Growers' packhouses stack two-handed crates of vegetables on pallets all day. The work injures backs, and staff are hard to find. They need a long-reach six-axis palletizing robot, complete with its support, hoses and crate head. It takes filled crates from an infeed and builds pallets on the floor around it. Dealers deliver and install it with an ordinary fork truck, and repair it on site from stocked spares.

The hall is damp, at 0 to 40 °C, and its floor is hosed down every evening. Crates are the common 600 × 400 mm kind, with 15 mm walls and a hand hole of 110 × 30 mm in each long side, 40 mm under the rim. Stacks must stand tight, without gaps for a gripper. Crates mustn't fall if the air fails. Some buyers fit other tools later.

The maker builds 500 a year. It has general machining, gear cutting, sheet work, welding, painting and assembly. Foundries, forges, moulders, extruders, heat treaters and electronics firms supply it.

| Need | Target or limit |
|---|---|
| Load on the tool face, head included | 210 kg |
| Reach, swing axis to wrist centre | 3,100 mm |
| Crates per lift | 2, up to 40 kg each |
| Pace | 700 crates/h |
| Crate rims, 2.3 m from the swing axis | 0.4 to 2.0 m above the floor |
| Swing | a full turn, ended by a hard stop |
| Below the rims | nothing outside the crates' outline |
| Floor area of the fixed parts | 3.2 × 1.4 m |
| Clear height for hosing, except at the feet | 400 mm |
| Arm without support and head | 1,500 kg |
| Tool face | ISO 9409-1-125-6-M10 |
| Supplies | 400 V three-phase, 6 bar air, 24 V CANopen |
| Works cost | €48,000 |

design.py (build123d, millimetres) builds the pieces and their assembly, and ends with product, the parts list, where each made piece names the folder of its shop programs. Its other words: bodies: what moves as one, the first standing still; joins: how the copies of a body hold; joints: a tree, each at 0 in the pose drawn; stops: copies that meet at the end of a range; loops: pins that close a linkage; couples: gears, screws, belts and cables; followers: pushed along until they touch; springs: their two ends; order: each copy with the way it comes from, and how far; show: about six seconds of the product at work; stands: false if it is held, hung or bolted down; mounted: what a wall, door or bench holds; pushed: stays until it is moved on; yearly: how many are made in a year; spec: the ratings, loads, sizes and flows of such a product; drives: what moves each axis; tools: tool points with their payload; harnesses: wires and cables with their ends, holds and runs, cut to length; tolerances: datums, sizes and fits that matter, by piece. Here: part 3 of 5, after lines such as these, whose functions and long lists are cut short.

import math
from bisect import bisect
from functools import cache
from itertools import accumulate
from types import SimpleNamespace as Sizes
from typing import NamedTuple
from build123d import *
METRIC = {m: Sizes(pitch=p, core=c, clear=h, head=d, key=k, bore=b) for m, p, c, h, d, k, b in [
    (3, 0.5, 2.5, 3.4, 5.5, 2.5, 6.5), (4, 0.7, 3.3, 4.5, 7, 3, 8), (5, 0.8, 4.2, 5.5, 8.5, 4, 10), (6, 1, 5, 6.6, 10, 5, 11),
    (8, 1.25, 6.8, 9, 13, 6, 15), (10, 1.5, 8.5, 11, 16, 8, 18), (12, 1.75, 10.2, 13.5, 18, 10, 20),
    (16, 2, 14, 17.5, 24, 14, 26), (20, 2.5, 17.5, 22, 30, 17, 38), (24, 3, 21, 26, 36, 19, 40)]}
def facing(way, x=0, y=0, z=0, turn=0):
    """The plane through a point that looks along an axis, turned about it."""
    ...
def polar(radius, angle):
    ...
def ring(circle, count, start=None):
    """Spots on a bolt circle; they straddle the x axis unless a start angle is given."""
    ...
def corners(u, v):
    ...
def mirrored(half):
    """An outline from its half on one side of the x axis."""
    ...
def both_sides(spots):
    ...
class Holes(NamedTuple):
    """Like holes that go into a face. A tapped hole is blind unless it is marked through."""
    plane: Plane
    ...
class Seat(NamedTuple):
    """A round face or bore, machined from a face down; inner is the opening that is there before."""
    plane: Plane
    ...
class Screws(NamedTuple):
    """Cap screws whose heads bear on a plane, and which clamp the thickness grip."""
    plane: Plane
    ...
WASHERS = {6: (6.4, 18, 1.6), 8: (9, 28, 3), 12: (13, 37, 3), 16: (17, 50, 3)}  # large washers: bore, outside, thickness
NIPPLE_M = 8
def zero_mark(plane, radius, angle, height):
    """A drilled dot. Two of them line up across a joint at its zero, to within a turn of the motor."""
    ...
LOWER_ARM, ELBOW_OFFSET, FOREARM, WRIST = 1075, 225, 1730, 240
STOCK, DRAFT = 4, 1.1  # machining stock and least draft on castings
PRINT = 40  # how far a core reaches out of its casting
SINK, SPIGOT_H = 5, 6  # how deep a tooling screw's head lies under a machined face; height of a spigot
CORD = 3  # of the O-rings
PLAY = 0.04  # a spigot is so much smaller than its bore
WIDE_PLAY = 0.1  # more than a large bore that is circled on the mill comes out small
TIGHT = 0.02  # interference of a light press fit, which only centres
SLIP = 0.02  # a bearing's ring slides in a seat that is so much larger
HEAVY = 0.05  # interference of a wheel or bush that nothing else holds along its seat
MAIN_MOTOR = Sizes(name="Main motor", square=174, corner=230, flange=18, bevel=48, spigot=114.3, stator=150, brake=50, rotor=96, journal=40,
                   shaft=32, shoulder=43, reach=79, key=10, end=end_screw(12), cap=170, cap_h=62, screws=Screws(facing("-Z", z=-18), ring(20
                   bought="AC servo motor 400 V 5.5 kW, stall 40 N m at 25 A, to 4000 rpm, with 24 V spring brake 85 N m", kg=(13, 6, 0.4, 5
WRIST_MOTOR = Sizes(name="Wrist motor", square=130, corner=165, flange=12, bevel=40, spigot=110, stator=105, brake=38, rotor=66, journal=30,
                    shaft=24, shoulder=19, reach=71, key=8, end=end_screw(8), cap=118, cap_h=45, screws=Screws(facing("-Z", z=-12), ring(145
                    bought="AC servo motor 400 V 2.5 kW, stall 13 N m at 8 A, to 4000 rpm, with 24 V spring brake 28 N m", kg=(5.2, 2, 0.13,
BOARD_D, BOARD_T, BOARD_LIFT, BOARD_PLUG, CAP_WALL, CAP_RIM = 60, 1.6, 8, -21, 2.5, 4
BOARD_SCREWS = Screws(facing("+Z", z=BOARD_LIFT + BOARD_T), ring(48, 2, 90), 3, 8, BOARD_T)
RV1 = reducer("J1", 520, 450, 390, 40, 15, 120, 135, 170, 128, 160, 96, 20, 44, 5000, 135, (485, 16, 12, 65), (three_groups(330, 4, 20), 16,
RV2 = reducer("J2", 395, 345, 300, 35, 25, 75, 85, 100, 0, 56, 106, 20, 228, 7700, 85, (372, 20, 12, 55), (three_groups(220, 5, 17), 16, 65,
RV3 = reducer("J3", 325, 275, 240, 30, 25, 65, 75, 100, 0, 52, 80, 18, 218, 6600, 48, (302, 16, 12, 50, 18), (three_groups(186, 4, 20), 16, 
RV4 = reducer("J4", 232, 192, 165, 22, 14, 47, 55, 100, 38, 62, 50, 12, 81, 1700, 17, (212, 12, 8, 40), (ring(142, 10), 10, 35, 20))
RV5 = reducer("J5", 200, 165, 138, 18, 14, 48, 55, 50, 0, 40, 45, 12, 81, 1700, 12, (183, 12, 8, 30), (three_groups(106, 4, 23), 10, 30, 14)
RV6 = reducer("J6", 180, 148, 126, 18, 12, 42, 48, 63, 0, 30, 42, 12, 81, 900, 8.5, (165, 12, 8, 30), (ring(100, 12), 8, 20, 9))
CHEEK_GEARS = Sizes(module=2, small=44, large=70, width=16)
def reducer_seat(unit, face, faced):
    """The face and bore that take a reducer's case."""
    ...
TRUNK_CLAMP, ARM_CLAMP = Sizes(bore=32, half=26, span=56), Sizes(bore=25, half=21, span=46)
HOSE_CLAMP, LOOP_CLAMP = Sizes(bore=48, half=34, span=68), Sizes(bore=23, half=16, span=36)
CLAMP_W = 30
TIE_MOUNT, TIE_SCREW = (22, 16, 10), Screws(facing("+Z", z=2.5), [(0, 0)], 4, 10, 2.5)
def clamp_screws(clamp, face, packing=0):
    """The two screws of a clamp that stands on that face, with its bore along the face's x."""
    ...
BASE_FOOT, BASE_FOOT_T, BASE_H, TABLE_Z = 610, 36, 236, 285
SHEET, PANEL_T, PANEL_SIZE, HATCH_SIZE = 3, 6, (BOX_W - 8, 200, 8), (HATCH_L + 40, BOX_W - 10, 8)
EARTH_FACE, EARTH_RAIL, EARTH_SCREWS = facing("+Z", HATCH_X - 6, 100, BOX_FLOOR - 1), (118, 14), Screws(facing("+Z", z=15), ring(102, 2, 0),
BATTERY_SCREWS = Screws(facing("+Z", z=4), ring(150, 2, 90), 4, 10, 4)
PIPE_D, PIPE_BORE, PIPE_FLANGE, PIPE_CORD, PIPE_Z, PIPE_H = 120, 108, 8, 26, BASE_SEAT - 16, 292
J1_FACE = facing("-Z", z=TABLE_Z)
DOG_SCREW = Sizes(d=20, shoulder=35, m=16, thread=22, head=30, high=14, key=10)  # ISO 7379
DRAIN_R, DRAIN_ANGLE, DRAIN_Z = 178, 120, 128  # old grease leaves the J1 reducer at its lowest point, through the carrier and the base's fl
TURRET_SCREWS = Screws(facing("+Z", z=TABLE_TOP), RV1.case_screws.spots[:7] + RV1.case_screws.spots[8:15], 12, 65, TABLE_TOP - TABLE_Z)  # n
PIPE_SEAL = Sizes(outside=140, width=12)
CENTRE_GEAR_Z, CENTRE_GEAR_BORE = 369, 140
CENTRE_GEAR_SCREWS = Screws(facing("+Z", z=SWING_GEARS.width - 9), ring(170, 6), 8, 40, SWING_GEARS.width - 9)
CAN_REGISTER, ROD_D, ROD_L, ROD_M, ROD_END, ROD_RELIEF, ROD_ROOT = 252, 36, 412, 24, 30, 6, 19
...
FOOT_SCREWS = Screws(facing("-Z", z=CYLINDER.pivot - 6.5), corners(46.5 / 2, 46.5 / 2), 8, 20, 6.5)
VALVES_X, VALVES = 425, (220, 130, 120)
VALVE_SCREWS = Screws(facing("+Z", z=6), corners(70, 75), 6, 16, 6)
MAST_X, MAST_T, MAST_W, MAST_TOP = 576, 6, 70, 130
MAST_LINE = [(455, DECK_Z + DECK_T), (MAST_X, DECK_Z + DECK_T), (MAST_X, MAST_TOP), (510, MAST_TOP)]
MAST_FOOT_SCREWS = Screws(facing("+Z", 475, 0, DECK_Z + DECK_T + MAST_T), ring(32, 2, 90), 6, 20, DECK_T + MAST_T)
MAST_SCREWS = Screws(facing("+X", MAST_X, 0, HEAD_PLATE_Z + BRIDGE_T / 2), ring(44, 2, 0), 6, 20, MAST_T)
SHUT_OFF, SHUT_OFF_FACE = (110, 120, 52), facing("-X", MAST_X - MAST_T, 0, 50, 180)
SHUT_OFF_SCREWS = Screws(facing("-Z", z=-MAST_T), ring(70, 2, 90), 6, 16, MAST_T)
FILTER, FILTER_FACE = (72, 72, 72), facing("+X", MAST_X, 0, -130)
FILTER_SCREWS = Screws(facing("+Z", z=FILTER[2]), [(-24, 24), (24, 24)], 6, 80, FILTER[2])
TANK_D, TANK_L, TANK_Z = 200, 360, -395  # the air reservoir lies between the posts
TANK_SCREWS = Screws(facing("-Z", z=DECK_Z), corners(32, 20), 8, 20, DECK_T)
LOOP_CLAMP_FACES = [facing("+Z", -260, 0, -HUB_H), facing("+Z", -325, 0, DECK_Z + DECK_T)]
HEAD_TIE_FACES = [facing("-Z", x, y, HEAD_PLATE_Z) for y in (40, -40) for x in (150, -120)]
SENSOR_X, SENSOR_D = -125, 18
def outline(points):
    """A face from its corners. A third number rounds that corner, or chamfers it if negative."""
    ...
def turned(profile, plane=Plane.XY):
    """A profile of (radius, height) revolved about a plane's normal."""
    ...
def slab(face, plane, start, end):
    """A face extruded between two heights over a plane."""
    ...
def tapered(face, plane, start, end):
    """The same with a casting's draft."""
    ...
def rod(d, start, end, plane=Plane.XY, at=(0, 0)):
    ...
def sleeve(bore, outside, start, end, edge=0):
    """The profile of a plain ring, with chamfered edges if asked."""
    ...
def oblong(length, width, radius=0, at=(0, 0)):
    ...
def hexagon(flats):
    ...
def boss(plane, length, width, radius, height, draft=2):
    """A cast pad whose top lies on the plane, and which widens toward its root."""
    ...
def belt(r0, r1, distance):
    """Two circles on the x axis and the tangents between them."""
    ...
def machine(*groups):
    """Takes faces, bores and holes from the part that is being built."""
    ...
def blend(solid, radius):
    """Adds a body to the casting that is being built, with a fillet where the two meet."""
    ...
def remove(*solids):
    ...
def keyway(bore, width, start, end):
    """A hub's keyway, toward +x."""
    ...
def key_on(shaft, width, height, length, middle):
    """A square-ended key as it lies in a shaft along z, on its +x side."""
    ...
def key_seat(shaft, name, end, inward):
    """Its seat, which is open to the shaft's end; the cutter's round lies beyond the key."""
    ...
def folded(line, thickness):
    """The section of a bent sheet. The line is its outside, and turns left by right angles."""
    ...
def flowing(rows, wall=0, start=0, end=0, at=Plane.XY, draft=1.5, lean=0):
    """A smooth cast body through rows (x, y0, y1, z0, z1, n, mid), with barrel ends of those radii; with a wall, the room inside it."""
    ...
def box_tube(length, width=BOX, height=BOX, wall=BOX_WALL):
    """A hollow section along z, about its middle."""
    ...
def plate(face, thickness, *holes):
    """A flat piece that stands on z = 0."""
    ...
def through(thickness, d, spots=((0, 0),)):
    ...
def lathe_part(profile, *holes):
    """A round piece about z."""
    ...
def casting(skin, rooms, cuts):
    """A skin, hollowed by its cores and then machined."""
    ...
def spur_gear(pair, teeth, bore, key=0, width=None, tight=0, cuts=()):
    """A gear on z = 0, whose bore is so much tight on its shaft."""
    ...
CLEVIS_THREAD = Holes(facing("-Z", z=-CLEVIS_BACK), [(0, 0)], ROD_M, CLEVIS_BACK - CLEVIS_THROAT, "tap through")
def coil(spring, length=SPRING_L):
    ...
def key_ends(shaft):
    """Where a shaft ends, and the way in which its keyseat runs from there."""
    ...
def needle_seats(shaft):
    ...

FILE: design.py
def drive_shaft(shaft, holes=()):
    with BuildPart() as part:
        with BuildSketch():
            Circle(shaft.d / 2)
            if shaft.bore:
                Circle(shaft.bore / 2, mode=Mode.SUBTRACT)
        extrude(amount=shaft.end - shaft.start)
        remove(*(key_seat(shaft.d, shaft.key, *end) for end in key_ends(shaft)))
        machine(holes)
    return part.part


def make_j4_shaft():
    return drive_shaft(SHAFTS["J4"])


def make_j5_shaft():
    return drive_shaft(SHAFTS["J5"], needle_seats(SHAFTS["J5"]))


def make_j6_shaft():
    return drive_shaft(SHAFTS["J6"], J6_THREADS)


STEADIES = {inner: sleeve(SHAFTS[inner].d - STEADY_SHRINK[inner], SHAFTS[outer].bore - STEADY_PLAY, 0, STEADY_L, 0.8) for inner, outer in (("J5", "J4"), ("J6", "J5"))}


def make_j5_steady():
    return lathe_part(STEADIES["J5"])


def make_j6_steady():
    return lathe_part(STEADIES["J6"])


@cache
def forearm_skin():
    with BuildPart() as skin:
        add(flowing(FOREARM_ROWS))
        add(slab(outline(ROOT_FLANGE), facing("+X"), ELBOW_FRONT - STOCK, ELBOW_FRONT + FLANGE_T))
        blend(turned(FOREARM_NOSE, facing("+X", turn=45)), 10)
        for x in STAND_X:
            blend(boss(facing("+Z", x, 0, STAND_PAD), 70, 68, 10, 32, 8), 6)
    return skin.part


@cache
def forearm_rooms():
    rows = [(ELBOW_FRONT + FLANGE_T + 4, *FOREARM_ROWS[0][1:]), *FOREARM_ROWS[1:-1], (FOREARM_END - FOREARM_NOSE_T, *FOREARM_ROWS[-1][1:])]
    with BuildPart() as room:
        add(flowing(rows, FOREARM_WALL))
        add(rod(148, ELBOW_FRONT - 2 * PRINT, 300, facing("+X")))
        add(rod(112, 1000, FOREARM_END + 2 * PRINT, facing("+X")))
    return [room.part]


def make_forearm():
    return casting(forearm_skin(), forearm_rooms(), FOREARM_CUTS)


def make_pilot_ring():
    return lathe_part(PILOT_RING)


ROLL_FRONT = facing("+Z", z=ROLL_L)
ROLL_CUTS = Sizes(front=[reducer_seat(RV4, ROLL_FRONT, 260)[0], Seat(ROLL_FRONT, RV4.body, CUP_SEAT, RV4.body - 3 * STOCK, 1)],
                  land=[Seat(ROLL_SCREWS.plane.offset(SPOT), 186, SPOT, 90)],
                  holes=[*ROLL_SCREWS.clear(), *RV4.case_screws.on(ROLL_FRONT).tapped(), *ROLL_PORTS, zero_mark(ROLL_FRONT, 124, 180, -26)])


def spigot_waste(d, face, outside):
    """What is turned off round a spigot that stands on that face."""
    return turned([(0, SPIGOT_H), (d / 2, SPIGOT_H, -1), (d / 2, 0), (outside / 2, 0), (outside / 2, PRINT), (0, PRINT)], face)

def make_roll_housing():
    return casting(turned(ROLL_HOUSING), [turned(ROLL_ROOM), spigot_waste(ROLL_PILOT - WIDE_PLAY, facing("-Z"), 260)], ROLL_CUTS)


def make_seal_cup():
    with BuildPart() as cup:
        revolve(Plane.XZ * outline(SEAL_CUP), Axis.Z)
        remove(cord_groove(RV4.body, CUP_CORD))
        machine(CUP_PORTS)
    return cup.part


# ---------------------------------------------------------------- wrist

@cache
def wrist_body_skin():
    with BuildPart() as skin:
        add(turned(WRIST_NECK, facing("+X", turn=180)))
        add(turned(WRIST_HEAD, facing("+Y")))
    return skin.part


@cache
def wrist_body_rooms():
    with BuildPart() as room:
        add(turned(NECK_ROOM, facing("+X", turn=180)))
        add(turned(HEAD_ROOM, facing("+Y")))
    return [room.part]


def make_wrist_body():
    journals = [turned(sleeve(d, 90, STUB_END - 2 * STOCK, end), facing("+Y")) for d, end in STUB_JOURNALS]
    return casting(wrist_body_skin(), wrist_body_rooms() + journals, WRIST_CUTS)


def cheek_outline(radius=CHEEK_R):
    return belt(radius, TAIL_R, TAIL_X)


def bridge_outline():
    with BuildSketch() as sketch:
        with Locations((TAIL_X, 0)):
            Circle(BRIDGE_R)
        add(outline(BRIDGE_BACK), mode=Mode.INTERSECT)
        fillet(sketch.vertices().filter_by(lambda corner: abs(corner.Y) > 1), 8)
    return sketch.face()


@cache
def bend_housing_skin():
    with BuildPart() as skin:
        cheek = tapered(cheek_outline(), facing("+Y"), CHEEK_OUT - STOCK, CHEEK_IN)
        add(cheek.fillet(CHEEK_ROUND, cheek.faces().sort_by(Axis.Y)[-1].edges()))
        blend(tapered(bridge_outline(), facing("+Y"), CHEEK_IN - 20, SIDE_Y + STOCK), 6)
        blend(turned([(0, CHEEK_IN - 5), (43, CHEEK_IN - 5), (42, -30, 10), (35, -10, 10), (34, 28, 10), (0, 28)], facing("+Y", LAY_X)), 6)
        add(turned(J6_BARREL, J6_FACE))
    return skin.part


@cache
def bend_housing_rooms():
    with BuildPart() as gear_room:
        add(slab(belt(80, 50, LAY_X), facing("+Y"), CHEEK_OUT - PRINT, CHEEK_FLOOR))
        add(rod(86, CHEEK_FLOOR - 5, CHEEK_IN + PRINT, facing("+Y")))
    with BuildPart() as mitre_room:
        add(turned([(0, -46), (34, -46), (34, -28), (61, -28), (61, -14), (70, -14), (70, PRINT), (0, PRINT)], J6_FACE))
        add(turned([(0, MITRE_ROOM[0][1]), *MITRE_ROOM, (0, MITRE_ROOM[-1][1])], facing("+Y", LAY_X)))
        add(slab(outline(mirrored([(y, r) for r, y in MITRE_ROOM])), facing("+X", LAY_X), 0, 34))
    return [gear_room.part, mitre_room.part]


def make_bend_housing():
    return casting(bend_housing_skin(), bend_housing_rooms(), BEND_CUTS)


CHEEK_EDGE = 6
SIDE_HOLES = [*RV5.out_screws.on(facing("+Z", z=-RV5.out)).clear(SIDE_T - 14), *SIDE_SCREWS.clear(SIDE_T - 14)]
SIDE_JIGGED = [Holes(facing("-Z"), SIDE_DOWELS.spots, SIDE_DOWELS.d, SIDE_T, "ream"), zero_mark(Plane.XY, SIDE_R, 180, 8),
               *STAY_SCREWS[0].on(facing("+Z", WRIST, 0, SIDE_T)).tapped(SIDE_T)]
SIDE_PILOT = Seat(facing("-Z"), RV5.pilot, 8, 0, 1)


@cache
def wrist_cover_skin():
    """A round, crowned cover on the J5 axis, with a low tongue over the pinion."""
    with BuildPart() as skin:
        tongue = tapered(cheek_outline(CHEEK_R - 3), Plane.XY, -STOCK, COVER_WALL)
        add(tongue.fillet(4, tongue.faces().sort_by(Axis.Z)[-1].edges()))
        add(turned(COVER_DISC))
    return skin.part


def make_wrist_cover():
    return casting(wrist_cover_skin(), [turned(COVER_ROOM)], COVER_CUTS)


def make_wrist_side_plate():
    with BuildPart() as part:
        extrude(cheek_outline(SIDE_R), SIDE_T, dir=(0, 0, 1))
        fillet(part.faces().sort_by(Axis.Z)[-1].edges(), CHEEK_EDGE)
        machine(SIDE_HOLES, SIDE_JIGGED, [SIDE_PILOT])
    return part.part


def keeper_ring(size):
    with BuildPart() as keeper:
        with BuildSketch():
            Circle(size.outside / 2)
            Circle(size.bore / 2, mode=Mode.SUBTRACT)
        extrude(amount=size.screws.grip)
        machine(size.screws.clear())
    return keeper.part


def make_bearing_keeper():
    return keeper_ring(KEEPER)


def make_hub_keeper():
    return keeper_ring(HUB_KEEPER)


FRONT_BEARING_X = -PINION_BACK - SHIM - BEARINGS["6406"][2]
THRUST_TUBE = sleeve(82, BEARINGS["6406"][1] - 0.3, 0, FRONT_BEARING_X - WRIST_BACK - 0.15, 0.5)


def make_thrust_tube():
    """It stands between the J4 reducer and the bearing that locates the two inner shafts."""
    return lathe_part(THRUST_TUBE)


def make_cross_shaft():
    with BuildPart() as shaft:
        revolve(Plane.XZ * outline(CROSS_SHAFT), Axis.Z)
        remove(*(key_seat(CROSS_D, "Key 5x5x16", *end) for end in CROSS_KEYS))
        machine(CROSS_THREAD)
    return shaft.part


def make_cheek_wheel():
    return spur_gear(CHEEK_GEARS, CHEEK_GEARS.large, CROSS_D, 5, tight=TIGHT)


def make_cheek_pinion():
    return spur_gear(CHEEK_GEARS, CHEEK_GEARS.small, CROSS_D, 5, tight=TIGHT)


TOOL_FACE = facing("+Z", z=TOOL_T)
TOOL_HOLES = [*RV6.out_screws.on(facing("+Z", z=-RV6.out)).clear(TOOL_T - RV6.out_screws.grip), *TOOL_SCREWS.on(TOOL_FACE).tapped(TOOL_T), Holes(TOOL_FACE, TOOL_DOWEL, 10, TOOL_T, "ream"),
              zero_mark(Plane.XY, 80, 0, TOOL_T / 2)]


def make_tool_flange():
    return lathe_part(TOOL_FLANGE, TOOL_HOLES)


# ---------------------------------------------------------------- encoders

def cap_screws(motor):
    return Screws(facing("+Z", z=CAP_RIM), ring(motor.cap - 10, 4), 4, 12, CAP_RIM)


def cap_cord(motor):
    """The mean diameter of the O-ring under a cap's rim"""
    return motor.cap - 22


def cap_profiles(motor):
    """The outside and the inside of an encoder cap, about z."""
    wall, top = motor.cap / 2 - 11, motor.cap_h
    return ([(0, 0), (motor.cap / 2, 0), (motor.cap / 2 - 0.2, CAP_RIM), (wall, CAP_RIM, 1), (wall - 3, top - 3, 14), (10, top), (0, top)],
            [(0, 0), (wall - CAP_WALL + 0.2, 0), (wall - 3 - CAP_WALL, top - 3 - CAP_WALL, 14 - CAP_WALL), (0, top - CAP_WALL)])


def encoder_cap(motor):
    outside, inside = cap_profiles(motor)
    with BuildPart() as cap:
        revolve(Plane.XZ * outline(outside), Axis.Z)
        revolve(Plane.XZ * outline(inside), Axis.Z, mode=Mode.SUBTRACT)
        machine(cap_screws(motor).clear())
    return cap.part


def make_main_motor_cap():
    return encoder_cap(MAIN_MOTOR)


def make_wrist_motor_cap():
    return encoder_cap(WRIST_MOTOR)


def make_encoder_board():
    with BuildPart() as board:
        with BuildSketch():
            Circle(BOARD_D / 2)
            with Locations(BOARD_SCREWS.spots):
                Circle(1.6, mode=Mode.SUBTRACT)
        extrude(amount=BOARD_T)
    return board.part


# ---------------------------------------------------------------- hose package

RAIL_LEG = [(RAIL.w / 2, -RAIL.web), (RAIL.w / 2, RAIL.h - RAIL.web), (RAIL.w / 2 - RAIL.leg, RAIL.h - RAIL.web), (RAIL.w / 2 - RAIL.leg, 0)]
RAIL_SECTION = RAIL_LEG + [(-u, v) for u, v in RAIL_LEG[::-1]]
RAIL_HOLES = [hole for screws, places in ((RAIL_SCREWS, STAND_X), (BLOCK_SCREWS, BLOCK_X)) for x in places for hole in screws.on(facing("+Z", x)).clear()]
STAND_Y = (-STAND_W / 2, RAIL_Y + RAIL.w / 2)
STAND_HOLES = [*STAND_SCREWS.clear(), *RAIL_SCREWS.on(facing("+Z", 0, RAIL_Y, STAND_T + RAIL.web)).tapped(STAND_T)]
HOSE_POST_HOLES = through(HOSE_POST_H, METRIC[6].clear, ring(HOSE_CLAMP.span, 2, 90))
GUIDE_RODS = both_sides([(GUIDE_ROD_Y, GUIDE_ROD_Z)])
BLOCK_LOCKS = [Holes(facing(way, 0, side * BLOCK_W / 2, GUIDE_ROD_Z), [(0, 0)], 6, (BLOCK_W - GUIDE_ROD_D) / 2 - GUIDE_ROD_Y + 1, "tap through") for way, side in (("+Y", 1), ("-Y", -1))]
BLOCK_HOLES = [Holes(facing("+X", BLOCK_L / 2), GUIDE_RODS, GUIDE_ROD_D + SLIP, BLOCK_L, "ream"), *BLOCK_SCREWS.tapped(), *BLOCK_LOCKS]
RUNNER_HOLES = [Holes(facing("+X", BLOCK_L / 2), GUIDE_RODS, RUNNER_BUSH[1], BLOCK_L, "ream"), *RUNNER_SCREWS.tapped()]


def on_sled(x):
    return facing("+Z", x, 0, SLED_Z + SLED_T)


SLED_HOLES = [*(hole for x in RUNNER_X for hole in RUNNER_SCREWS.on(facing("+Z", x)).clear()), *JUNCTION_SCREWS.on(on_sled(JUNCTION_X)).tapped(SLED_T),
              *(hole for x in HOSE_X for hole in clamp_screws(HOSE_CLAMP, on_sled(x), HOSE_POST_H).tapped(SLED_T)), *SWIVEL_SCREWS.on(SWIVEL_FACE).tapped(SLED_T)]


def make_hose_rail():
    with BuildPart() as rail:
        extrude(facing("+X", RAIL_X[0]) * outline(RAIL_SECTION), RAIL_X[1] - RAIL_X[0])
        machine(RAIL_HOLES)
    return rail.part


def make_rail_stand():
    return plate(oblong(STAND_W, STAND_Y[1] - STAND_Y[0], at=(0, sum(STAND_Y) / 2)), STAND_T, STAND_HOLES)


def make_rod_block():
    return plate(oblong(BLOCK_L, BLOCK_W), BLOCK_H, BLOCK_HOLES)


def make_guide_rod():
    return make_plain(GUIDE_ROD_D, GUIDE_ROD_L)


def make_sled_runner():
    with BuildPart() as runner:
        extrude(Plane.XY.offset(SLED_Z) * oblong(BLOCK_L, BLOCK_W), -RUNNER_H)
        machine(RUNNER_HOLES)
    return runner.part


def make_return_spring():
    return coil(RETURN_SPRING, RETURN_SPRING.fitted)


def sled_blank():
    return oblong(SLED_X[1] - SLED_X[0], RAIL.w, 10, (sum(SLED_X) / 2, 0))


def make_hose_sled():
    with BuildPart() as sled:
        extrude(Plane.XY.offset(SLED_Z) * sled_blank(), SLED_T)
        machine(SLED_HOLES)
    return sled.part


def make_hose_post():
    return plate(oblong(CLAMP_W, RAIL.w), HOSE_POST_H, HOSE_POST_HOLES)


# ---------------------------------------------------------------- crate head

def stay_blank():
    top, foot = (screws.plane.origin.X for screws in STAY_SCREWS)
    return oblong(foot - top + 30, STAY_W, 12, ((top + foot) / 2, 0))


STAY_HOLES = [hole for screws in STAY_SCREWS for hole in screws.clear()]


def make_feed_stay():
    return plate(stay_blank(), STAY_T, STAY_HOLES)


HUB_SEAT = facing("-Z", z=-HUB_FLOOR)
HUB_CUTS = Sizes(rim=[Seat(facing("-Z", z=-HUB_L - STOCK), HUB_D + 10, STOCK, 340), Seat(HUB_SEAT.offset(SPOT), 152, SPOT, 96)],
                 holes=[Holes(HUB_SEAT, TOOL_SCREWS.spots, METRIC[TOOL_SCREWS.m].clear, HUB_FLOOR), *HUB_SCREWS.on(facing("+Z", z=FEED_H)).tapped(), Holes(HUB_SEAT, TOOL_DOWEL, 10.2, HUB_FLOOR)])


def make_head_hub():
    return casting(turned(HEAD_HUB), [turned(HUB_ROOM), spigot_waste(TOOL_PILOT - PLAY, facing("+Z"), 200)], HUB_CUTS)


JAW_PLACES = [Rot(0, 0, turn) * Pos(x, JAW_Y, JAW_Z) for turn in (0, 180) for x in (JAW_X, -JAW_X)]
CYLINDER_PLACES = [place * Pos(0, -LEVER, CYLINDER_TOP - JAW_Z) for place in JAW_PLACES]
PILLOW_PLACES = [place * Pos(x, 0, 0) for place in JAW_PLACES for x in (PILLOW_X, -PILLOW_X)]
VALVE_FACE = facing("+Z", VALVES_X + 8, 0, -HUB_H)
HEAD_PLATE_THREADS = [*VALVE_SCREWS.on(VALVE_FACE).tapped(BRIDGE_T), *clamp_screws(LOOP_CLAMP, LOOP_CLAMP_FACES[0]).tapped(BRIDGE_T),
                      *MAST_SCREWS.tapped(), *(hole for face in WEB_FACES for hole in WEB_SCREWS[0].on(face).tapped()),
                      *(hole for face in HEAD_TIE_FACES for hole in TIE_SCREW.on(face).tapped(BRIDGE_T)),
                      *(hole for place in CYLINDER_PLACES for hole in FOOT_SCREWS.on(Plane(place)).tapped(BRIDGE_T))]
HEAD_PLATE_HOLES = [*HUB_SCREWS.clear(), *POST_SCREWS[0].clear()]


def head_plate_blank():
    with BuildSketch() as blank:
        add(outline(HEAD_PLATE))
        Circle(90, mode=Mode.SUBTRACT)
        add(oblong(150, 100, 15, (VALVE_FACE.origin.X, 0)), mode=Mode.SUBTRACT)
    return blank.face()


def make_head_plate():
    with BuildPart() as part:
        extrude(Plane.XY.offset(HEAD_PLATE_Z) * head_plate_blank(), BRIDGE_T)
        machine(HEAD_PLATE_HOLES, HEAD_PLATE_THREADS)
    return part.part


HEAD_POST = [(0, 0), (POST_D / 2, 0), (POST_D / 2, POST_L), (0, POST_L)]
POST_THREADS = [Holes(face, [(0, 0)], 10, 25, "tap") for face in (facing("-Z"), facing("+Z", z=POST_L))]


def make_head_post():
    return lathe_part(HEAD_POST, POST_THREADS)


DECK_LINE = [(-DECK_W / 2, DECK_Z + DECK_LIP), (-DECK_W / 2, DECK_Z), (DECK_W / 2, DECK_Z), (DECK_W / 2, DECK_Z + DECK_LIP)]
DECK_WINDOWS = [(x, side * 135, length, 80) for side in (-1, 1) for x, length in ((-455, 70), (-JAW_X, 70), (-112, 150), (112, 150), (JAW_X, 70), (455, 70))]
DECK_FACE, WINDOW_R = facing("+Z", z=DECK_Z + DECK_T), 12
DECK_HOLES = [*POST_SCREWS[1].clear(), Holes(LOOP_CLAMP_FACES[1], ring(LOOP_CLAMP.span, 2, 90), METRIC[6].clear, DECK_T), Holes(DECK_FACE, [(SENSOR_X, 0)], SENSOR_D + 0.5, DECK_T),
              *TANK_SCREWS.clear(), Holes(MAST_FOOT_SCREWS.plane.offset(-MAST_T), MAST_FOOT_SCREWS.spots, METRIC[6].clear, DECK_T),
              *(hole for place in PILLOW_PLACES for hole in PILLOW_SCREWS.on(Plane(place)).clear())]


def make_head_deck():
    with BuildPart() as deck:
        extrude(facing("+X") * folded(DECK_LINE, DECK_T), DECK_L / 2, both=True)
        remove(*(slab(oblong(length, width, WINDOW_R, (x, y)), DECK_FACE, -DECK_T, 0) for x, y, length, width in DECK_WINDOWS))
        machine(DECK_HOLES)
    return deck.part


def make_head_spar():
    return box_tube(DECK_L, SPAR, SPAR, SPAR_WALL)


def make_cross_tube():
    return box_tube(DECK_W, FRAME, FRAME, FRAME_WALL)


def make_side_tube():
    return box_tube(FRAME_SPAN + FRAME, FRAME, FRAME, FRAME_WALL)


RIB_THREADS = [Holes(facing("+Z", 0, RIB_LUG_Z, RIB_T), WEB_SCREWS[1].spots, WEB_SCREWS[1].m, RIB_T, "tap through")]


def rib_blank():
    return outline(RIB + [(-u, v, radius) for u, v, radius in RIB[::-1]])


def make_deck_rib():
    return plate(rib_blank(), RIB_T, RIB_THREADS)


def make_head_web():
    with BuildPart() as web:
        with BuildSketch():
            add(outline(WEB))
            for x, height in WEB_SLOTS:
                with Locations((x, WEB_SLOT_Z)):
                    SlotOverall(height, WEB_SLOT_W, rotation=90, mode=Mode.SUBTRACT)
            with Locations([(x, screws.plane.origin.Y) for screws in WEB_SCREWS for x, _ in screws.spots if x > 0]):
                Circle(METRIC[6].clear / 2, mode=Mode.SUBTRACT)
        extrude(amount=WEB_T)
    return web.part


def make_jaw_shaft():
    with BuildPart() as shaft:
        with BuildSketch(Plane.YZ):
            Circle(JAW_D / 2)
        extrude(amount=JAW_L / 2, both=True)
    return shaft.part


BLADE_LINE = [(-JAW_D / 2 - BLADE_T, 6), (-JAW_D / 2 - BLADE_T, -BLADE_H), (TONGUE - JAW_D / 2 - BLADE_T, -BLADE_H)]


def blade_windows():
    """Four windows, the notches that leave the tongue, and the slot for the lever."""
    with BuildSketch(Plane.XZ) as windows:
        with Locations((0, -BLADE_EDGE / 2)), GridLocations(125, 0, 4, 1):
            SlotOverall(60, 36)
        with Locations((0, -BLADE_EDGE - 25)), GridLocations(BLADE_L / 2 + TONGUE_L, 0, 2, 1):
            RectangleRounded(BLADE_L / 2, 50, 4)
        Rectangle(LEVER_T + 0.4, 2 * LEVER_HALF)
    return windows.sketch


def make_jaw_blade():
    """It presses on the inside of a crate's long wall. Its tongue enters the hand hole under the shaft, so the crate's weight can't turn it out."""
    with BuildPart() as blade:
        extrude(facing("+X") * folded(BLADE_LINE, BLADE_T), BLADE_L / 2, both=True)
        extrude(blade_windows(), JAW_D, both=True, mode=Mode.SUBTRACT)
    return blade.part


def make_crate_stop():
    """It centres a crate by its short wall, and its shoulder holds the rim down."""
    return plate(outline(CRATE_STOP), STOP_T)


def make_pillow_block():
    with BuildPart() as block:
        extrude(facing("+X") * oblong(PILLOW, PILLOW, at=(0, DECK_Z - JAW_Z - PILLOW / 2)), PILLOW_W / 2, both=True)
        machine(PILLOW_HOLES)
    return block.part


LEVER_PIN = Holes(facing("+Z", z=LEVER_T), [(-LEVER, 0)], CYLINDER.clevis_pin, LEVER_T, "ream")


def lever_blank():
    back = BLADE_LINE[0][0]
    rib = [(-LEVER / 2, -LEVER_HALF, 10), (back - LEVER_T, -BLADE_EDGE, 6), (back, -BLADE_EDGE), (back, -LEVER_HALF)]  # it backs the blade down to its edge
    with BuildSketch() as blank:
        add(outline([(-LEVER - 17, -17, 16), *rib, (0, -LEVER_HALF), (0, LEVER_HALF), (-LEVER - 17, 17, 16)]))
        Circle(JAW_D / 2, mode=Mode.SUBTRACT)
    return blank.face()


def make_jaw_lever():
    return plate(lever_blank(), LEVER_T, [LEVER_PIN])


MAST_HOLES = [Holes(MAST_FOOT_SCREWS.plane, MAST_FOOT_SCREWS.spots, METRIC[6].clear, MAST_T), *MAST_SCREWS.clear(), *SHUT_OFF_SCREWS.on(SHUT_OFF_FACE).clear(),
              *FILTER_SCREWS.on(FILTER_FACE).tapped(MAST_T)]


def make_head_mast():
    with BuildPart() as mast:
        extrude(facing("-Y") * folded(MAST_LINE, MAST_T), MAST_W / 2, both=True)
        machine(MAST_HOLES)
    return mast.part


# ---------------------------------------------------------------- bought units

def motor_outline(motor):
    return outline([(u, v, -motor.bevel) for u, v in corners(motor.square / 2, motor.square / 2)])


def motor_back(motor):
    """The rear face, which carries the encoder and its cap."""
    return facing("-Z", z=-motor.stator - motor.brake)


def motor_sockets(motor):
    """The mouths of the power socket and the encoder socket."""
    return facing("+X", motor.square / 2 + 16, 0, 28 - motor.stator), facing("+X", motor.square / 2 + 12, 0, -motor.stator - motor.brake / 2)


RACE_W, SPIGOT_L = 16, 8


def cord_groove(d, middle):
    """An O-ring's groove in a spigot; the cord is squeezed by a fifth."""
    return turned(sleeve(d - 1.6 * CORD, d + 1, middle - 2, middle + 2))


def make_motor_stator(motor):
    power = motor_sockets(motor)[0]
    with BuildPart() as stator:
        with BuildSketch():
            Rectangle(motor.square, motor.square)
            Circle(motor.corner / 2, mode=Mode.INTERSECT)
        extrude(amount=-motor.flange)
        extrude(motor_outline(motor), -motor.stator)
        add(turned([(0, 0), ((motor.spigot - PLAY) / 2, 0), ((motor.spigot - PLAY) / 2, SPIGOT_L, -0.5), (0, SPIGOT_L)]))
        add(slab(oblong(40, 40, 4), power, -18, -11))
        add(rod(26, -12, 0, power))
        gap, wall, front, back = motor.rotor / 2 + 1, motor.square / 2 - 12, -RACE_W - 4, RACE_W + 4 - motor.stator
        remove(turned([(0, SPIGOT_L), (motor.journal / 2 + 0.5, SPIGOT_L), (motor.journal / 2 + 0.5, -4), (motor.race / 2, -4), (motor.race / 2, front), (wall, front), (wall, front - 8),
                       (gap, front - 8), (gap, back + 8), (wall, back + 8), (wall, back), (motor.race / 2, back), (motor.race / 2, 4 - motor.stator),
                       (motor.journal / 2 + 0.5, 4 - motor.stator), (motor.journal / 2 + 0.5, -motor.stator), (0, -motor.stator)]), cord_groove(motor.spigot, SPIGOT_L / 2))
        machine(motor.screws.clear(), [Seat(facing("+Z", z=SPIGOT_L), motor.seal, SPIGOT_L)])
    return stator.part


def make_motor_rotor(motor):
    end, journal, disc = -motor.stator - motor.brake - 3, motor.journal / 2 - 0.02, -motor.stator - 6
    with BuildPart() as rotor:
        revolve(Plane.XZ * outline([(0, motor.reach), (motor.shaft / 2, motor.reach, -1), (motor.shaft / 2, motor.shoulder), (journal, motor.shoulder), (journal, -RACE_W - 12),
                                    (motor.rotor / 2, -RACE_W - 12), (motor.rotor / 2, RACE_W + 12 - motor.stator), (journal, RACE_W + 12 - motor.stator), (journal, disc),
                                    (motor.rotor / 2 + 8, disc), (motor.rotor / 2 + 8, disc - 5), (8, disc - 5), (8, end), (0, end)]), Axis.Z)
        add(key_on(motor.shaft, motor.key, 7, motor.reach - motor.shoulder - 4, (motor.reach + motor.shoulder) / 2))
        machine(shaft_thread(motor))
    return rotor.part


def shaft_thread(motor):
    """The centre thread, DIN 332."""
    return motor.end.on(facing("+Z", z=motor.reach)).tapped()


def brake_threads(motor):
    return [*cap_screws(motor).on(motor_back(motor)).tapped(), *BOARD_SCREWS.on(motor_back(motor)).tapped()]


def make_motor_brake(motor):
    back = motor_back(motor)
    with BuildPart() as brake:
        extrude(back * motor_outline(motor), -motor.brake)
        chamfer(brake.faces().sort_by(Axis.Z)[-1].edges(), 1.5)
        add([rod(7, 0, BOARD_LIFT, back, spot) for spot in BOARD_SCREWS.spots])
        add(rod(16, -13, 0, motor_sockets(motor)[1]))
        remove(rod(motor.rotor + 18, -motor.stator, -motor.stator - 11.3), rod(17, -motor.brake, 0, back),
               turned(sleeve(cap_cord(motor) - 4, cap_cord(motor) + 4, -0.8 * CORD, 0), back))
        machine(brake_threads(motor))
    return brake.part


def make_ring(bore, outside, width):
    return lathe_part(sleeve(bore, outside, 0, width))


def make_bush(bore, outside, length):
    return lathe_part(sleeve(bore, outside + HEAVY, 0, length, 0.5))


def make_clip(groove, outside, thickness, gap):
    with BuildPart() as clip:
        with BuildSketch():
            Circle(outside / 2)
            Circle(groove / 2, mode=Mode.SUBTRACT)
            add(oblong(outside, gap, at=(outside / 2, 0)), mode=Mode.SUBTRACT)
        extrude(amount=thickness)
    return clip.part

def make_pin_clip(pin):
    return make_clip(pin.groove, pin.clip, pin.thick, round(0.865 * pin.groove, 1))


def make_o_ring(seat):
    with BuildPart() as cord:
        Torus(seat / 2 - 0.4 * CORD, CORD / 2)
    return cord.part


def race(unit):
    """Bore, outside and width of a reducer's two angular-contact bearings."""
    return unit.hub - 16, unit.hub + 10, round(unit.front / 4)


def race_heights(unit):
    return 2 - unit.back, unit.front - 9 - race(unit)[2]


def case_holes(unit):
    return TURRET_SCREWS.on(J1_FACE).tapped(unit.thick) if unit is RV1 else unit.case_screws.clear()


def make_reducer_case(unit):
    (_, outside, wide), (low, high), body = race(unit), race_heights(unit), (unit.body - PLAY) / 2
    with BuildPart() as case:
        revolve(Plane.XZ * outline([(outside / 2, -unit.back), (body, -unit.back, -1), (body, 0), (unit.flange / 2, 0, -1), (unit.flange / 2, unit.thick, -1), (body, unit.thick),
                                    (body, unit.front, -2), (outside / 2, unit.front), (outside / 2, high), (unit.hub / 2, high), (unit.hub / 2, low + wide), (outside / 2, low + wide)]), Axis.Z)
        remove(cord_groove(unit.body, -unit.back / 2))
        machine(case_holes(unit))
    return case.part


def input_journal(unit, play=0):
    return [rod(unit.sun - 4 + 2 * play, unit.gears[1], 4 if play else 12 - unit.back), rod(unit.sun + 2 + 2 * play, 6 - unit.back - play, 12 - unit.back + play)]


def make_reducer_output(unit):
    """The carrier, with the gears of its three cranks; the cycloid discs lie inside it."""
    (bore, _, wide), (low, high), hub, pilot = race(unit), race_heights(unit), unit.hub / 2, (unit.pilot - PLAY) / 2
    with BuildPart() as carrier:
        revolve(Plane.XZ * outline([(unit.bore / 2, -unit.back), (hub - 3, -unit.back), (hub - 3, low - 0.05), (bore / 2 - 0.02, low - 0.05), (bore / 2 - 0.02, high + wide + 0.05), (hub, high + wide + 0.05),
                                    (hub, unit.out, -1), (pilot, unit.out), (pilot, unit.out + 6, -1), (pilot - 5, unit.out + 6), (pilot - 5, unit.out), (unit.bore / 2, unit.out)]), Axis.Z)
        for spot in ring(unit.sun + unit.planet + 0.6, 3, 0):
            add([rod(unit.planet, *unit.gears, at=spot), rod(unit.planet / 3, unit.gears[1], 1 - unit.back, at=spot)])
        remove(*input_journal(unit, 0.05))
        if unit is RV1:
            remove(rod(10, -unit.back, unit.out, at=polar(DRAIN_R, -DRAIN_ANGLE)))
        if unit is RV4:
            remove(turned(sleeve(FACE_CORD - 4, FACE_CORD + 4, unit.out - 0.8 * CORD, unit.out)))
        machine(unit.out_screws.tapped())
    return carrier.part


CENTRE_GEAR_FACE = facing("-Z", z=TABLE_Z - CENTRE_GEAR_Z)


def make_reducer_input(unit):
    """The input gear, in bearings of its own: a flange on J1, a keyed sleeve on J2 to J4, a keyed shaft on J5 and J6."""
    low, high = unit.gears
    with BuildPart() as gear:
        add([rod(unit.sun, low, high), *input_journal(unit)])
        if unit is RV1:
            seat = CENTRE_GEAR_FACE.origin.Z
            add([rod(unit.sun - 6, low, seat), rod(190, seat + 22, seat), rod(CENTRE_GEAR_BORE - PLAY, seat, seat - 20)])
            remove(rod(unit.bore, 0, seat - 20))
            machine(CENTRE_GEAR_SCREWS.on(CENTRE_GEAR_FACE).tapped(22))
        elif unit in (RV5, RV6):
            shaft, shoulder, end = (SHAFTS["J5"], WHEEL_BACK - 75, WHEEL_TOE - 75) if unit is RV5 else (SHAFTS["J6"], LAY_X + SMALL_BACK - 174, LAY_X + SMALL_TOE - 174)
            add([rod(shaft.d + 6, high, shoulder + SHIM), rod(shaft.d, high, end)])
            remove(key_seat(shaft.d, shaft.key, end, 1))
        else:
            bore, key, end = (SHAFTS["J4"].d, 8, -46) if unit is RV4 else (MAIN_MOTOR.shaft, MAIN_MOTOR.key, -38 if unit is RV2 else -103)
            add(rod(unit.sun - 4, min(end, low), high))
            remove(rod(bore + PLAY, end, 0), keyway(bore, key, end, 0), rod(MAIN_MOTOR.journal + 2, end, end - 20))
    return gear.part


def make_lip_seal(shaft, outside, width):
    return lathe_part([(shaft / 2 - 0.1, width / 2), (shaft / 2 + 1.5, 0), (outside / 2, 0), (outside / 2, width), (shaft / 2 + 1.5, width)])


def make_bearing_ring(name, outer, play=0):
    bore, outside, width = BEARINGS[name]
    track, seat = (bore + 0.32 * (outside - bore)) / 2 + 0.05 * outer, (outside if outer else bore + play) / 2
    balls = [(track, 0.25 * width), (track + 0.25 * width, 0.5 * width), (track, 0.75 * width)]
    return lathe_part([(seat, 0, -0.5), (track, 0), *balls, (track, width), (seat, width, -0.5)])


def make_mitre_gear(size, bore, key, toe, back, *locks):
    """A hardened mitre gear with its apex at the origin, and a tooth toward +x."""
    module, cone = size.module, size.module * size.teeth / math.sqrt(2)
    inner = 1 - size.face / cone

    def on_cone(height, scale=1):
        return (cone + height) * scale / math.sqrt(2), (cone - height) * scale / math.sqrt(2)

    heel_root, toe_root = on_cone(-1.6 * module), on_cone(-1.6 * module, inner)
    hub = min(heel_root[0], bore / 2 + 7)
    gap = [(-1.25, 0.42), (-0.6, 0.6), (0, 0.83), (0.6, 1.1), (1.2, 1.45)]  # height over the pitch cone and half width, in modules
    flanks = [(h * module, side * w * module) for side in (1, -1) for h, w in gap[::side]]
    with BuildPart() as gear:
        revolve(Plane.XZ * outline([((bore - TIGHT) / 2, toe), (toe_root[0] - 1, toe), toe_root, on_cone(module, inner), on_cone(module), heel_root,
                                    (hub, heel_root[1]), (hub, back), ((bore - TIGHT) / 2, back, -0.5)]), Axis.Z)
        space = Solid.make_loft([Wire.make_polygon([(on_cone(h, scale)[0], w * scale, on_cone(h, scale)[1]) for h, w in flanks]) for scale in (inner - 0.05, 1.05)], ruled=True)
        add([Rot(0, 0, (k + 0.5) * 360 / size.teeth) * space for k in range(size.teeth)], mode=Mode.SUBTRACT)
        remove(keyway(bore, key, 0, back))
        machine(locks)
    return gear.part


def make_set_collar():
    return lathe_part(sleeve(COLLAR[0] + 0.02, COLLAR[1], 0, COLLAR[2], 0.5), [COLLAR_LOCK])


def make_set_screw(m, length):
    with BuildPart() as screw:
        revolve(Plane.XZ * outline([(0, -length), (m / 2, -length, -min(0.6, m / 8)), (m / 2, 0), (0, 0)]), Axis.Z)
        extrude(hexagon(m / 2), -0.4 * length, mode=Mode.SUBTRACT)
    return screw.part


def make_lock_nut():
    with BuildPart() as nut:
        extrude(hexagon(10), 5.2)
        add(turned([(0, 0), (5.8, 0, -0.7), (5.8, 5.2, -0.7), (0, 5.2)]), mode=Mode.INTERSECT)
        add(turned([(0, 5.2), (4.7, 5.2), (4.7, 7, 0.8), (0, 7)]))
        remove(rod(6, 0, 7))
    return nut.part


def make_key(name):
    with BuildPart() as key:
        add(key_on(0, *KEYS[name], 0))
    return key.part


def make_screw(m, length):
    size = METRIC[m]
    with BuildPart() as screw:
        revolve(Plane.XZ * outline([(0, -length), (m / 2, -length, -min(0.6, m / 10)), (m / 2, 0), (size.head / 2, 0), (size.head / 2, m, -m / 10), (0, m)]), Axis.Z)
        extrude(Plane.XY.offset(m) * hexagon(size.key), -0.55 * m, mode=Mode.SUBTRACT)
    return screw.part


def make_flanged_bush(bore, outside, length, flange, thickness):
    """Its flange stands on z = 0."""
    r = (outside + HEAVY) / 2
    return lathe_part([(bore / 2, -length), (r, -length, -0.5), (r, 0), (flange / 2, 0), (flange / 2, thickness), (bore / 2, thickness)])


def make_grease_nipple():
    with BuildPart() as nipple:
        revolve(Plane.XZ * outline([(0, -8), (NIPPLE_M / 2, -8, -0.5), (NIPPLE_M / 2, 2), (2.2, 9), (3.3, 12), (2, 15), (0, 15)]), Axis.Z)
        extrude(hexagon(11), 5)
    return nipple.part


def make_bumper(size):
    return lathe_part([(0, -size.stud), (size.m / 2, -size.stud), (size.m / 2, 0), (size.d / 2, 0), (0.45 * size.d, size.h, size.d / 10), (0, size.h)])


def make_shoulder_screw():
    size = DOG_SCREW
    with BuildPart() as screw:
        revolve(Plane.XZ * outline([(0, -size.thread), (size.m / 2, -size.thread, -0.6), (size.m / 2, 0), (size.d / 2, 0), (size.d / 2, size.shoulder),
                                    (size.head / 2, size.shoulder), (size.head / 2, size.shoulder + size.high, -1), (0, size.shoulder + size.high)]), Axis.Z)
        extrude(Plane.XY.offset(size.shoulder + size.high) * hexagon(size.key), -0.6 * size.high, mode=Mode.SUBTRACT)
    return screw.part


def make_earth_rail():
    with BuildPart() as rail:
        add(slab(oblong(*EARTH_RAIL), Plane.XY, 3, EARTH_SCREWS.grip))
        add([rod(EARTH_RAIL[1] - 1, 0, 3, at=spot) for spot in EARTH_SCREWS.spots])
        machine(EARTH_SCREWS.clear())
    return rail.part


def make_clamp_half(clamp):
    """The lower half of a clamp whose bore lies along x."""
    with BuildPart() as half:
        extrude(oblong(CLAMP_W, clamp.span + 16, 4), -clamp.half)
        r, w = clamp.bore / 2, CLAMP_W / 2
        remove(turned([(0, -w), (r + 2, -w), (r, 4 - w), (r, w - 4), (r + 2, w), (0, w)], facing("+X", turn=90)))
        machine([Holes(Plane.XY, ring(clamp.span, 2, 90), METRIC[6].clear, clamp.half)])
    return half.part


def make_tie_mount():
    """A saddle for a bundle along x; the tie passes over the screw's head."""
    length, width, height = TIE_MOUNT
    with BuildPart() as saddle:
        extrude(oblong(length, width, 3), height)
        remove(slab(oblong(10, width), Plane.XY, height - 3.5, height - 1.5))
        machine(TIE_SCREW.clear(height - TIE_SCREW.grip))
    return saddle.part


def make_panel_socket(size):
    with BuildPart() as socket:
        extrude(oblong(size.span + 10, 43, 4), 4)
        extrude(oblong(size.span - 10, 43, 6), 29)
        extrude(oblong(size.span - 25.5, 34, 3), -PANEL_T)
        remove(slab(oblong(size.span - 18, 35, 4), Plane.XY, 14, 29))
        machine(size.screws.clear())
    return socket.part


def make_bulkhead(d, wall, outer, inner, bore=0):
    """A fitting or sensor with its hexagon, in a wall that stands on z = 0."""
    with BuildPart() as fitting:
        add(rod(d, -inner, wall + outer))
        add(slab(hexagon(d + 5), Plane.XY, wall, wall + 5))
        if bore:
            remove(rod(bore, -inner, wall + outer))
    return fitting.part


def make_thin_nut(d):
    with BuildPart() as nut:
        extrude(hexagon(d + 5), -5)
        remove(rod(d, -5, 0))
    return nut.part


def make_battery_case():
    with BuildPart() as case:
        extrude(oblong(40, 162, 6), 4)
        extrude(oblong(74, 136, 8), 42)
        chamfer(case.faces().sort_by(Axis.Z)[-1].edges(), 3)
        add(rod(16, -PANEL_T - 2, 0))
        machine(BATTERY_SCREWS.clear())
    return case.part


def make_junction_box():
    with BuildPart() as box:
        extrude(facing("-Y") * outline(JUNCTION), JUNCTION_W / 2, both=True)
        fillet([edge for side in box.faces().filter_by(Axis.Y) for edge in side.edges() if edge.center().Z > 1], 5)
        extrude(oblong(2 * JUNCTION[1][0] + 40, 50, 8), JUNCTION_SCREWS.grip)
        machine(JUNCTION_SCREWS.clear())
    return box.part


def swivel_pivot(play=0):
    return turned([(0, 2 - play), (15 + play, 2 - play), (15 + play, 6 + play), (10 + play, 6 + play), (10 + play, HOSE_POST_H - 1), (0, HOSE_POST_H - 1)])


def make_swivel_foot():
    """Two pegs end the table's swing."""
    peg = 8
    with BuildPart() as foot:
        extrude(oblong(90, 44, 8), SWIVEL_SCREWS.grip)
        add(rod(54, 0, HOSE_POST_H - SWIVEL_TABLE - 0.1))
        add([rod(peg, 0, HOSE_POST_H - 2, at=spot) for spot in ring((CLAMP_W + peg) / math.cos(math.radians(SWIVEL_SWING)), 2, 0)])
        remove(swivel_pivot(0.05))
        machine(SWIVEL_SCREWS.clear())
    return foot.part


SWIVEL_THREADS = clamp_screws(HOSE_CLAMP, facing("+Z", z=HOSE_POST_H)).tapped(SWIVEL_TABLE)


def make_swivel_table():
    with BuildPart() as table:
        extrude(Plane.XY.offset(HOSE_POST_H) * oblong(CLAMP_W, RAIL.w, 4), -SWIVEL_TABLE)
        add(swivel_pivot())
        machine(SWIVEL_THREADS)
    return table.part


def make_feed_core():
    """It is clamped between flange and hub, and repeats the flange's bore and dowel; air and bus leave it through the hub."""
    core, collar, spigot, floor = FEED.core / 2, FEED.collar / 2, (TOOL_PILOT - PLAY) / 2, TOOL_RECESS - FEED_H
    profile = [(0, SPIGOT_H), (spigot, SPIGOT_H, -1), (spigot, 0), (collar, 0, -1), (collar, -FEED.rim), (core, -FEED.rim), (core, FEED.rim - FEED_H), (collar, FEED.rim - FEED_H),
               (collar, -FEED_H, -1), (TOOL_PILOT / 2, -FEED_H, -1), (TOOL_PILOT / 2, floor), (0, floor)]
    under = facing("-Z", z=-FEED_H)
    return lathe_part(profile, [Holes(under, TOOL_SCREWS.spots, METRIC[TOOL_SCREWS.m].clear, FEED_H), Holes(under, TOOL_DOWEL, 10, 16), Holes(facing("-Z", z=-16), TOOL_DOWEL, 10.1, 16)])


FEED_THREADS = [*clamp_screws(HOSE_CLAMP, FEED_CLAMP_FACE).tapped(), *STAY_SCREWS[1].on(STAY_FACE).tapped()]


def make_feed_ring():
    """With the block for its sockets and the stay, and an arm for the hose's clamp."""
    middle, half, reach = Plane.XY.offset(FEED_MIDDLE), FEED_H / 2 - FEED.rim - FEED.gap, STAY_FACE.origin.Y
    with BuildPart() as housing:
        with BuildSketch(middle):
            Circle(FEED.ring / 2)
            add(oblong(FEED.block, reach, 6, (0, reach / 2)))
        extrude(amount=half, both=True)
        add([slab(oblong(FEED.arm + 20, 50, at=(-FEED.arm / 2 - 10, 0)), FEED_ARM, -24, -2), slab(oblong(CLAMP_W, HOSE_CLAMP.span + 16, 4), FEED_CLAMP_FACE, -24, 0)])
        remove(rod(FEED.core + 2 * FEED.gap, -FEED_H, 0))
        machine(FEED_THREADS)
    return housing.part


def make_air_reservoir():
    r, half = TANK_D / 2, TANK_L / 2
    with BuildPart() as tank:
        add(turned([(0, -half), (20, -half), (r, 25 - half, 45), (r, half - 25, 45), (20, half), (0, half)], facing("+X", z=TANK_Z)))
        add(slab(oblong(90, 66, 6), Plane.XY, DECK_Z + DECK_T, TANK_Z))
        add(rod(50, TANK_Z, TANK_Z + r + 5))
        machine(TANK_SCREWS.tapped())
    return tank.part


def make_filter_regulator():
    """It stands on its back: the knob is toward +y, the bowl toward -y, the gauge in front."""
    width, height, depth = FILTER
    axis = facing("+Y", z=depth / 2 + 2)
    with BuildPart() as unit:
        extrude(oblong(width, height, 6), depth)
        add(turned([(0, 0), (27, 0), (27, 60, 3), (22, 62), (21, 100, 5), (0, 100)], axis))
        add(turned([(0, 0), (29, 0), (29, -185, 20), (8, -185), (8, -210, 2), (0, -210)], axis))
        add(rod(40, depth, depth + 12, at=(0, -6)))
        machine(FILTER_SCREWS.clear())
    return unit.part


def make_shut_off_valve():
    width, height, depth = SHUT_OFF
    with BuildPart() as valve:
        extrude(oblong(width, height, 10), depth)
        fillet(valve.faces().sort_by(Axis.Z)[-1].edges(), 6)
        add([rod(50, depth, depth + 8), slab(oblong(14, 70, 6), Plane.XY, depth + 8, depth + 22)])
        machine(SHUT_OFF_SCREWS.tapped())
    return valve.part


def make_valve_terminal():
    length, width, height = VALVES
    with BuildPart() as valves:
        extrude(oblong(length, width, 4), 45)
        extrude(oblong(170, width + 36, 6), 6)
        add([slab(oblong(18, width - 10, 2, (x, 0)), Plane.XY, 45, height - 15) for x in (-20, 0, 20, 40)])
        add(slab(oblong(56, width, 4, (length / 2 - 28, 0)), Plane.XY, 45, height))
        machine(VALVE_SCREWS.clear())
    return valves.part


def make_cylinder_foot():
    """The swivel flange, about its pin."""
    size = CYLINDER
    with BuildPart() as foot:
        extrude(facing("+X") * outline([(-13, size.pivot), (-13, -13, 12), (13, -13, 12), (13, size.pivot)]), size.eye / 2 - 0.2, both=True)
        add(slab(oblong(size.square, size.square, 6), Plane.XY, size.pivot - 11, size.pivot))
        remove(rod(size.pin, -size.eye, size.eye, facing("+X")))
        machine(FOOT_SCREWS.clear(11 - FOOT_SCREWS.grip))
    return foot.part


CYLINDER_PORTS = (-CYLINDER.pivot - 16, 16 - CYLINDER_L)
CYLINDER_FLOOR, CYLINDER_PISTON = 42 - CYLINDER_L, 22


def make_cylinder_barrel():
    size = CYLINDER
    with BuildPart() as barrel:
        extrude(facing("+X") * outline([(-13, -size.pivot), (13, -size.pivot), (13, 12, 11), (-13, 12, 11)]), size.cheeks / 2, both=True)
        remove(slab(oblong(size.eye, size.square), Plane.XY, -size.pivot, size.pivot))
        add(slab(oblong(size.square - 6, size.square - 6, 12), Plane.XY, -CYLINDER_L, 11 - size.pivot))
        add([slab(oblong(size.square, size.square, 6), Plane.XY, z - 16, z + 16) for z in CYLINDER_PORTS])
        add([rod(14, 0, size.square / 2 + 12, facing("-Y", z=z)) for z in CYLINDER_PORTS])
        remove(rod(size.pin, -size.cheeks, size.cheeks, facing("+X")), rod(size.bore, CYLINDER_FLOOR, CYLINDER_FLOOR + CYLINDER_PISTON + size.stroke), rod(size.rod + 0.1, CYLINDER_FLOOR, -CYLINDER_L))
    return barrel.part


def make_cylinder_rod():
    size, eye, low = CYLINDER, JAW_Z - CYLINDER_TOP, CYLINDER_FLOOR + RESERVE
    with BuildPart() as piston:
        add([rod(size.bore - 0.1, low, low + CYLINDER_PISTON), rod(size.rod, low, eye + 45), slab(hexagon(24), Plane.XY, eye + 64, eye + 72)])
        add(slab(oblong(size.fork, size.fork, 3), Plane.XY, eye - 19, eye + 64))
        remove(slab(oblong(size.fork / 2, size.fork), Plane.XY, eye - 19, eye + 32), rod(size.clevis_pin, -size.fork, size.fork, facing("+X", z=eye)))
    return piston.part


def clip_z(pin):
    return -pin.span / 2 - 0.3 - pin.thick


def make_clipped_pin(pin):
    r, half, groove, low, high = pin.d / 2 - 0.03, pin.span / 2, pin.groove / 2, clip_z(pin) - 0.03, clip_z(pin) + pin.thick + 0.02
    return lathe_part([(0, -half - 5), (r, -half - 5, -0.5), (r, low), (groove, low), (groove, high), (r, high), (r, half), (r + 2, half), (r + 2, half + 3), (0, half + 3)])


def make_plain(d, length, *holes):
    return lathe_part([(0, 0), (d / 2, 0), (d / 2, length), (0, length)], holes)


# ---------------------------------------------------------------- parts list

YELLOW, GREY, DARK, BLACK, RED = "#f0dc28 paint", "#b4b9c8 paint", "#3e3f46 paint", "black paint", "#d81e32 plastic"
IRON, CAST_ALU, ALU, STEEL, STAINLESS = "ductile iron", "aluminium A356", "aluminium 6061-T6", "mild steel S235", "stainless steel 304"
HARD_ALU, PROFILE_ALU, STRONG_STEEL, BRONZE = "aluminium 7075-T6", "aluminium 6063-T6", "structural steel S355", "phosphor bronze"
GEAR_STEEL, TOUGH_STEEL, SHAFTING = "case-hardening steel 16MnCr5", "alloy steel 42CrMo4", "hardened shaft steel"
PIECES = {}


def made(material, finish, *names):
    PIECES.update({name: {"folder": name.lower().replace(" ", "_"), "material": material, "finish": finish} for name in names})


def bought(name, title, finish="steel", material="steel", **more):
    PIECES[name] = {"bought": title, "finish": finish, "material": material, **more}


def threads(groups, male=False):
    return [{"male": male, "d": g.d, "pitch": METRIC[g.d].pitch, "from": list(g.plane.from_local_coords(spot)), "to": list(g.plane.from_local_coords((*spot, -g.depth)))}
            for g in groups if g.kind.startswith("tap") for spot in g.spots]


def thread(d, pitch, start, end, male=True):
    return [{"male": male, "d": d, "pitch": pitch, "from": [0, 0, start], "to": [0, 0, end]}]


made(STEEL, GREY, "Stand beam", "Stand nose", "Stand brace", "Stand leg", "Stand end", "Stand shoe", "Sole plate", "Pedestal foot", "Pedestal column", "Pedestal gusset", "Pedestal top")
made(IRON, DARK, "Base")
made(STEEL, DARK, "Fork pocket", "Connector panel", "Base hatch")
made("foam", "black rubber", "Panel gasket", "Hatch gasket")
made(STRONG_STEEL, "blackened steel", "Swing dog", "Elbow stop")
made(STEEL, "blackened steel", "Cable pipe", "Pilot ring", "Pinion spacer", "Bearing keeper", "Hub keeper")
made(ALU, "aluminium", "Seal cup", "Thrust tube")
made(IRON, YELLOW, "Turret", "Balancer can", "Lower arm", "Wrist body", "Bend housing")
made(CAST_ALU, YELLOW, "Elbow housing", "Forearm", "Roll housing", "Wrist cover")
made(ALU, YELLOW, "Motor plate")
made(HARD_ALU, YELLOW, "Wrist side plate")
made(STEEL, YELLOW, "Arm cover", "Harness tray", "Balancer cap")
made(TOUGH_STEEL, YELLOW, "Balancer clevis")
made(GEAR_STEEL, "steel", "Centre gear", "Swing pinion", "Wrist pinion", "J4 wheel", "J5 wheel", "J6 wheel", "Cheek wheel", "Cheek pinion")
made(TOUGH_STEEL, "blackened steel", "Balancer piston", "Trunnion pin", "Ear pin", "Stop pin", "Tool flange")
made(TOUGH_STEEL, "steel", "Cross shaft")
made(TOUGH_STEEL, "chrome", "Balancer rod")
made("spring steel", "blackened steel", *SPRINGS, "Return spring")
made(BRONZE, "bronze", "J5 steady", "J6 steady")
made(SHAFTING, "steel", "J4 shaft", "J5 shaft", "J6 shaft")
made("PBT-GF30", RED, "Main motor cap", "Wrist motor cap")
made("FR4", "green plastic", "Encoder board")
made(PROFILE_ALU, "aluminium", "Hose rail")
made(ALU, BLACK, "Rail stand", "Hose post", "Rod block", "Sled runner")
made(CAST_ALU, "#6a6c70 paint", "Head hub")
made(ALU, "aluminium", "Head plate", "Head post", "Pillow block", "Hose sled")
made(STAINLESS, "stainless steel", "Swing index", "Rating plate", "Head deck", "Head spar", "Jaw shaft", "Jaw blade", "Jaw lever", "Crate stop")
made(STAINLESS, "stainless steel", "Guide rod", "Feed stay", "Cross tube", "Side tube", "Deck rib", "Head web", "Head mast")
PIECES["Balancer rod"]["threads"] = thread(ROD_M, 3, PISTON_SPIGOT - ROD_RELIEF, PISTON_SPIGOT - ROD_END) + thread(ROD_M, 3, ROD_L + ROD_RELIEF, ROD_L + ROD_END)
PIECES["Balancer piston"]["threads"] = thread(ROD_M, 3, PISTON_SPIGOT, -PISTON_T, False) + threads(PISTON_LOCK)
PIECES["Balancer clevis"]["threads"] = threads([CLEVIS_THREAD, CLEVIS_LOCK])

for motor in (MAIN_MOTOR, WRIST_MOTOR):
    for part, finish, kg in zip(("stator", "rotor", "bearing", "brake"), (BLACK, "steel", "steel", BLACK), motor.kg):
        bought(f"{motor.name} {part}", motor.bought, finish, grams=1000 * kg)
    PIECES[f"{motor.name} brake"]["threads"] = threads(brake_threads(motor))
    PIECES[f"{motor.name} rotor"]["threads"] = threads(shaft_thread(motor))
    bought(f"{motor.name} lip seal", f"radial lip seal {motor.journal} x {motor.seal} x {SPIGOT_L} FKM", "black rubber", "rubber FKM")
    bought(f"{motor.name} O-ring", f"O-ring {motor.spigot - 1.8 * CORD:.0f} x {CORD} NBR", "black rubber", "rubber NBR")
    bought(f"{motor.name} cap O-ring", f"O-ring {cap_cord(motor) - CORD} x {CORD} NBR", "black rubber", "rubber NBR")
for unit in (RV1, RV2, RV3, RV4, RV5, RV6):
    for part, share in (("case", 0.32), ("output", 0.6)):
        bought(f"{unit.name} reducer {part}", unit.bought, "blackened steel", grams=round(1000 * share * unit.kg))
    for part in ("input", "bearing"):
        bought(f"{unit.name} reducer {part}", unit.bought)
    PIECES[f"{unit.name} reducer output"]["threads"] = threads(unit.out_screws.tapped())
    bought(f"{unit.name} lip seal", unit.bought, "black rubber", "rubber FKM")  # the reducer maker's own, fitted before delivery
    bought(f"{unit.name} O-ring", f"O-ring {unit.body - 1.8 * CORD:.0f} x {CORD} NBR", "black rubber", "rubber NBR")
PIECES["J1 reducer case"]["threads"] = threads(case_holes(RV1))
PIECES["J1 reducer input"]["threads"] = threads(CENTRE_GEAR_SCREWS.on(CENTRE_GEAR_FACE).tapped(22))
for name, size in BEARINGS.items():
    for part in ("inner", "outer"):
        bought(f"Bearing {name} {part} ring", "deep-groove ball bearing {} ({} x {} x {})".format(name + {"6003": " C3", "6012": "-2RS C3", "6406": ""}.get(name, "-2RS"), *size))
for name in KEYS:
    bought(name, f"parallel key DIN 6885 B {name[4:]}")
CLAMPS = {"Trunk clamp half": TRUNK_CLAMP, "Arm clamp half": ARM_CLAMP, "Hose clamp half": HOSE_CLAMP, "Loop clamp half": LOOP_CLAMP}
for name, size in CLAMPS.items():
    bought(name, f"clamp half DIN 3015, bore {size.bore}", "black plastic", "PP")
bought("Tie mount", "screw-on saddle for cable ties", "black plastic", "PA66")
bought("Needle bearing", "heavy drawn-cup needle bearing HMK1512")
bought("Thrust bearing", "needle thrust cage AXK1528 with washer AS1528")
bought("Pipe seal", f"radial lip seal {PIPE_D} x {PIPE_SEAL.outside} x {PIPE_SEAL.width} FKM", "black rubber", "rubber FKM")
for name, size in (("Cheek seal", CHEEK_SEAL), ("Shaft seal", SHAFT_SEAL)):
    bought(name, "radial lip seal {} x {} x {} FKM".format(*size), "black rubber", "rubber FKM")
bought("Pipe O-ring", f"O-ring {RV1.bore - 2 * CORD} x {CORD} NBR", "black rubber", "rubber NBR")
bought("Wrist O-ring", f"O-ring {FACE_CORD - CORD} x {CORD} NBR", "black rubber", "rubber NBR")
bought("Small mitre gear", "hardened mitre gear, module 2.5, 22 teeth, bore 15 with keyway")
for bore, outside in SHIMS.items():
    bought(f"Shim {bore}", f"shim ring DIN 988 {bore} x {outside} x {SHIM}")
bought("Side dowel", f"hardened dowel pin with internal thread ISO 8735 {SIDE_DOWEL.d} x {SIDE_DOWEL.length}", threads=threads([SIDE_DOWEL_THREAD]))
bought("Circlip", "circlip DIN 471 60 x 2", "blackened steel", "spring steel")
bought("J5 mitre pinion", "hardened mitre gear, module 2.5, 32 teeth, long hub, bore 30 with keyway", threads=threads([PINION_LOCK]))
bought("Set collar", "set collar DIN 705 A30", threads=threads([COLLAR_LOCK]))
bought("J5 mitre wheel", "hardened mitre gear, module 2.5, 32 teeth, short hub, bore 30 with keyway")
bought("Rod bush", "graphite-plugged bronze bush 36 x 46 x 50", "bronze", "phosphor bronze")
bought("Ear bush", "graphite-plugged bronze bush 40 x 50 x 35", "bronze", "phosphor bronze")
bought("Trunnion bush", "flanged graphite-plugged bronze bush 40 x 48 x 25", "bronze", "phosphor bronze")
for m, size in WASHERS.items():
    bought(f"Washer M{m}", "large washer {} x {} x {}".format(*size), "blackened steel")
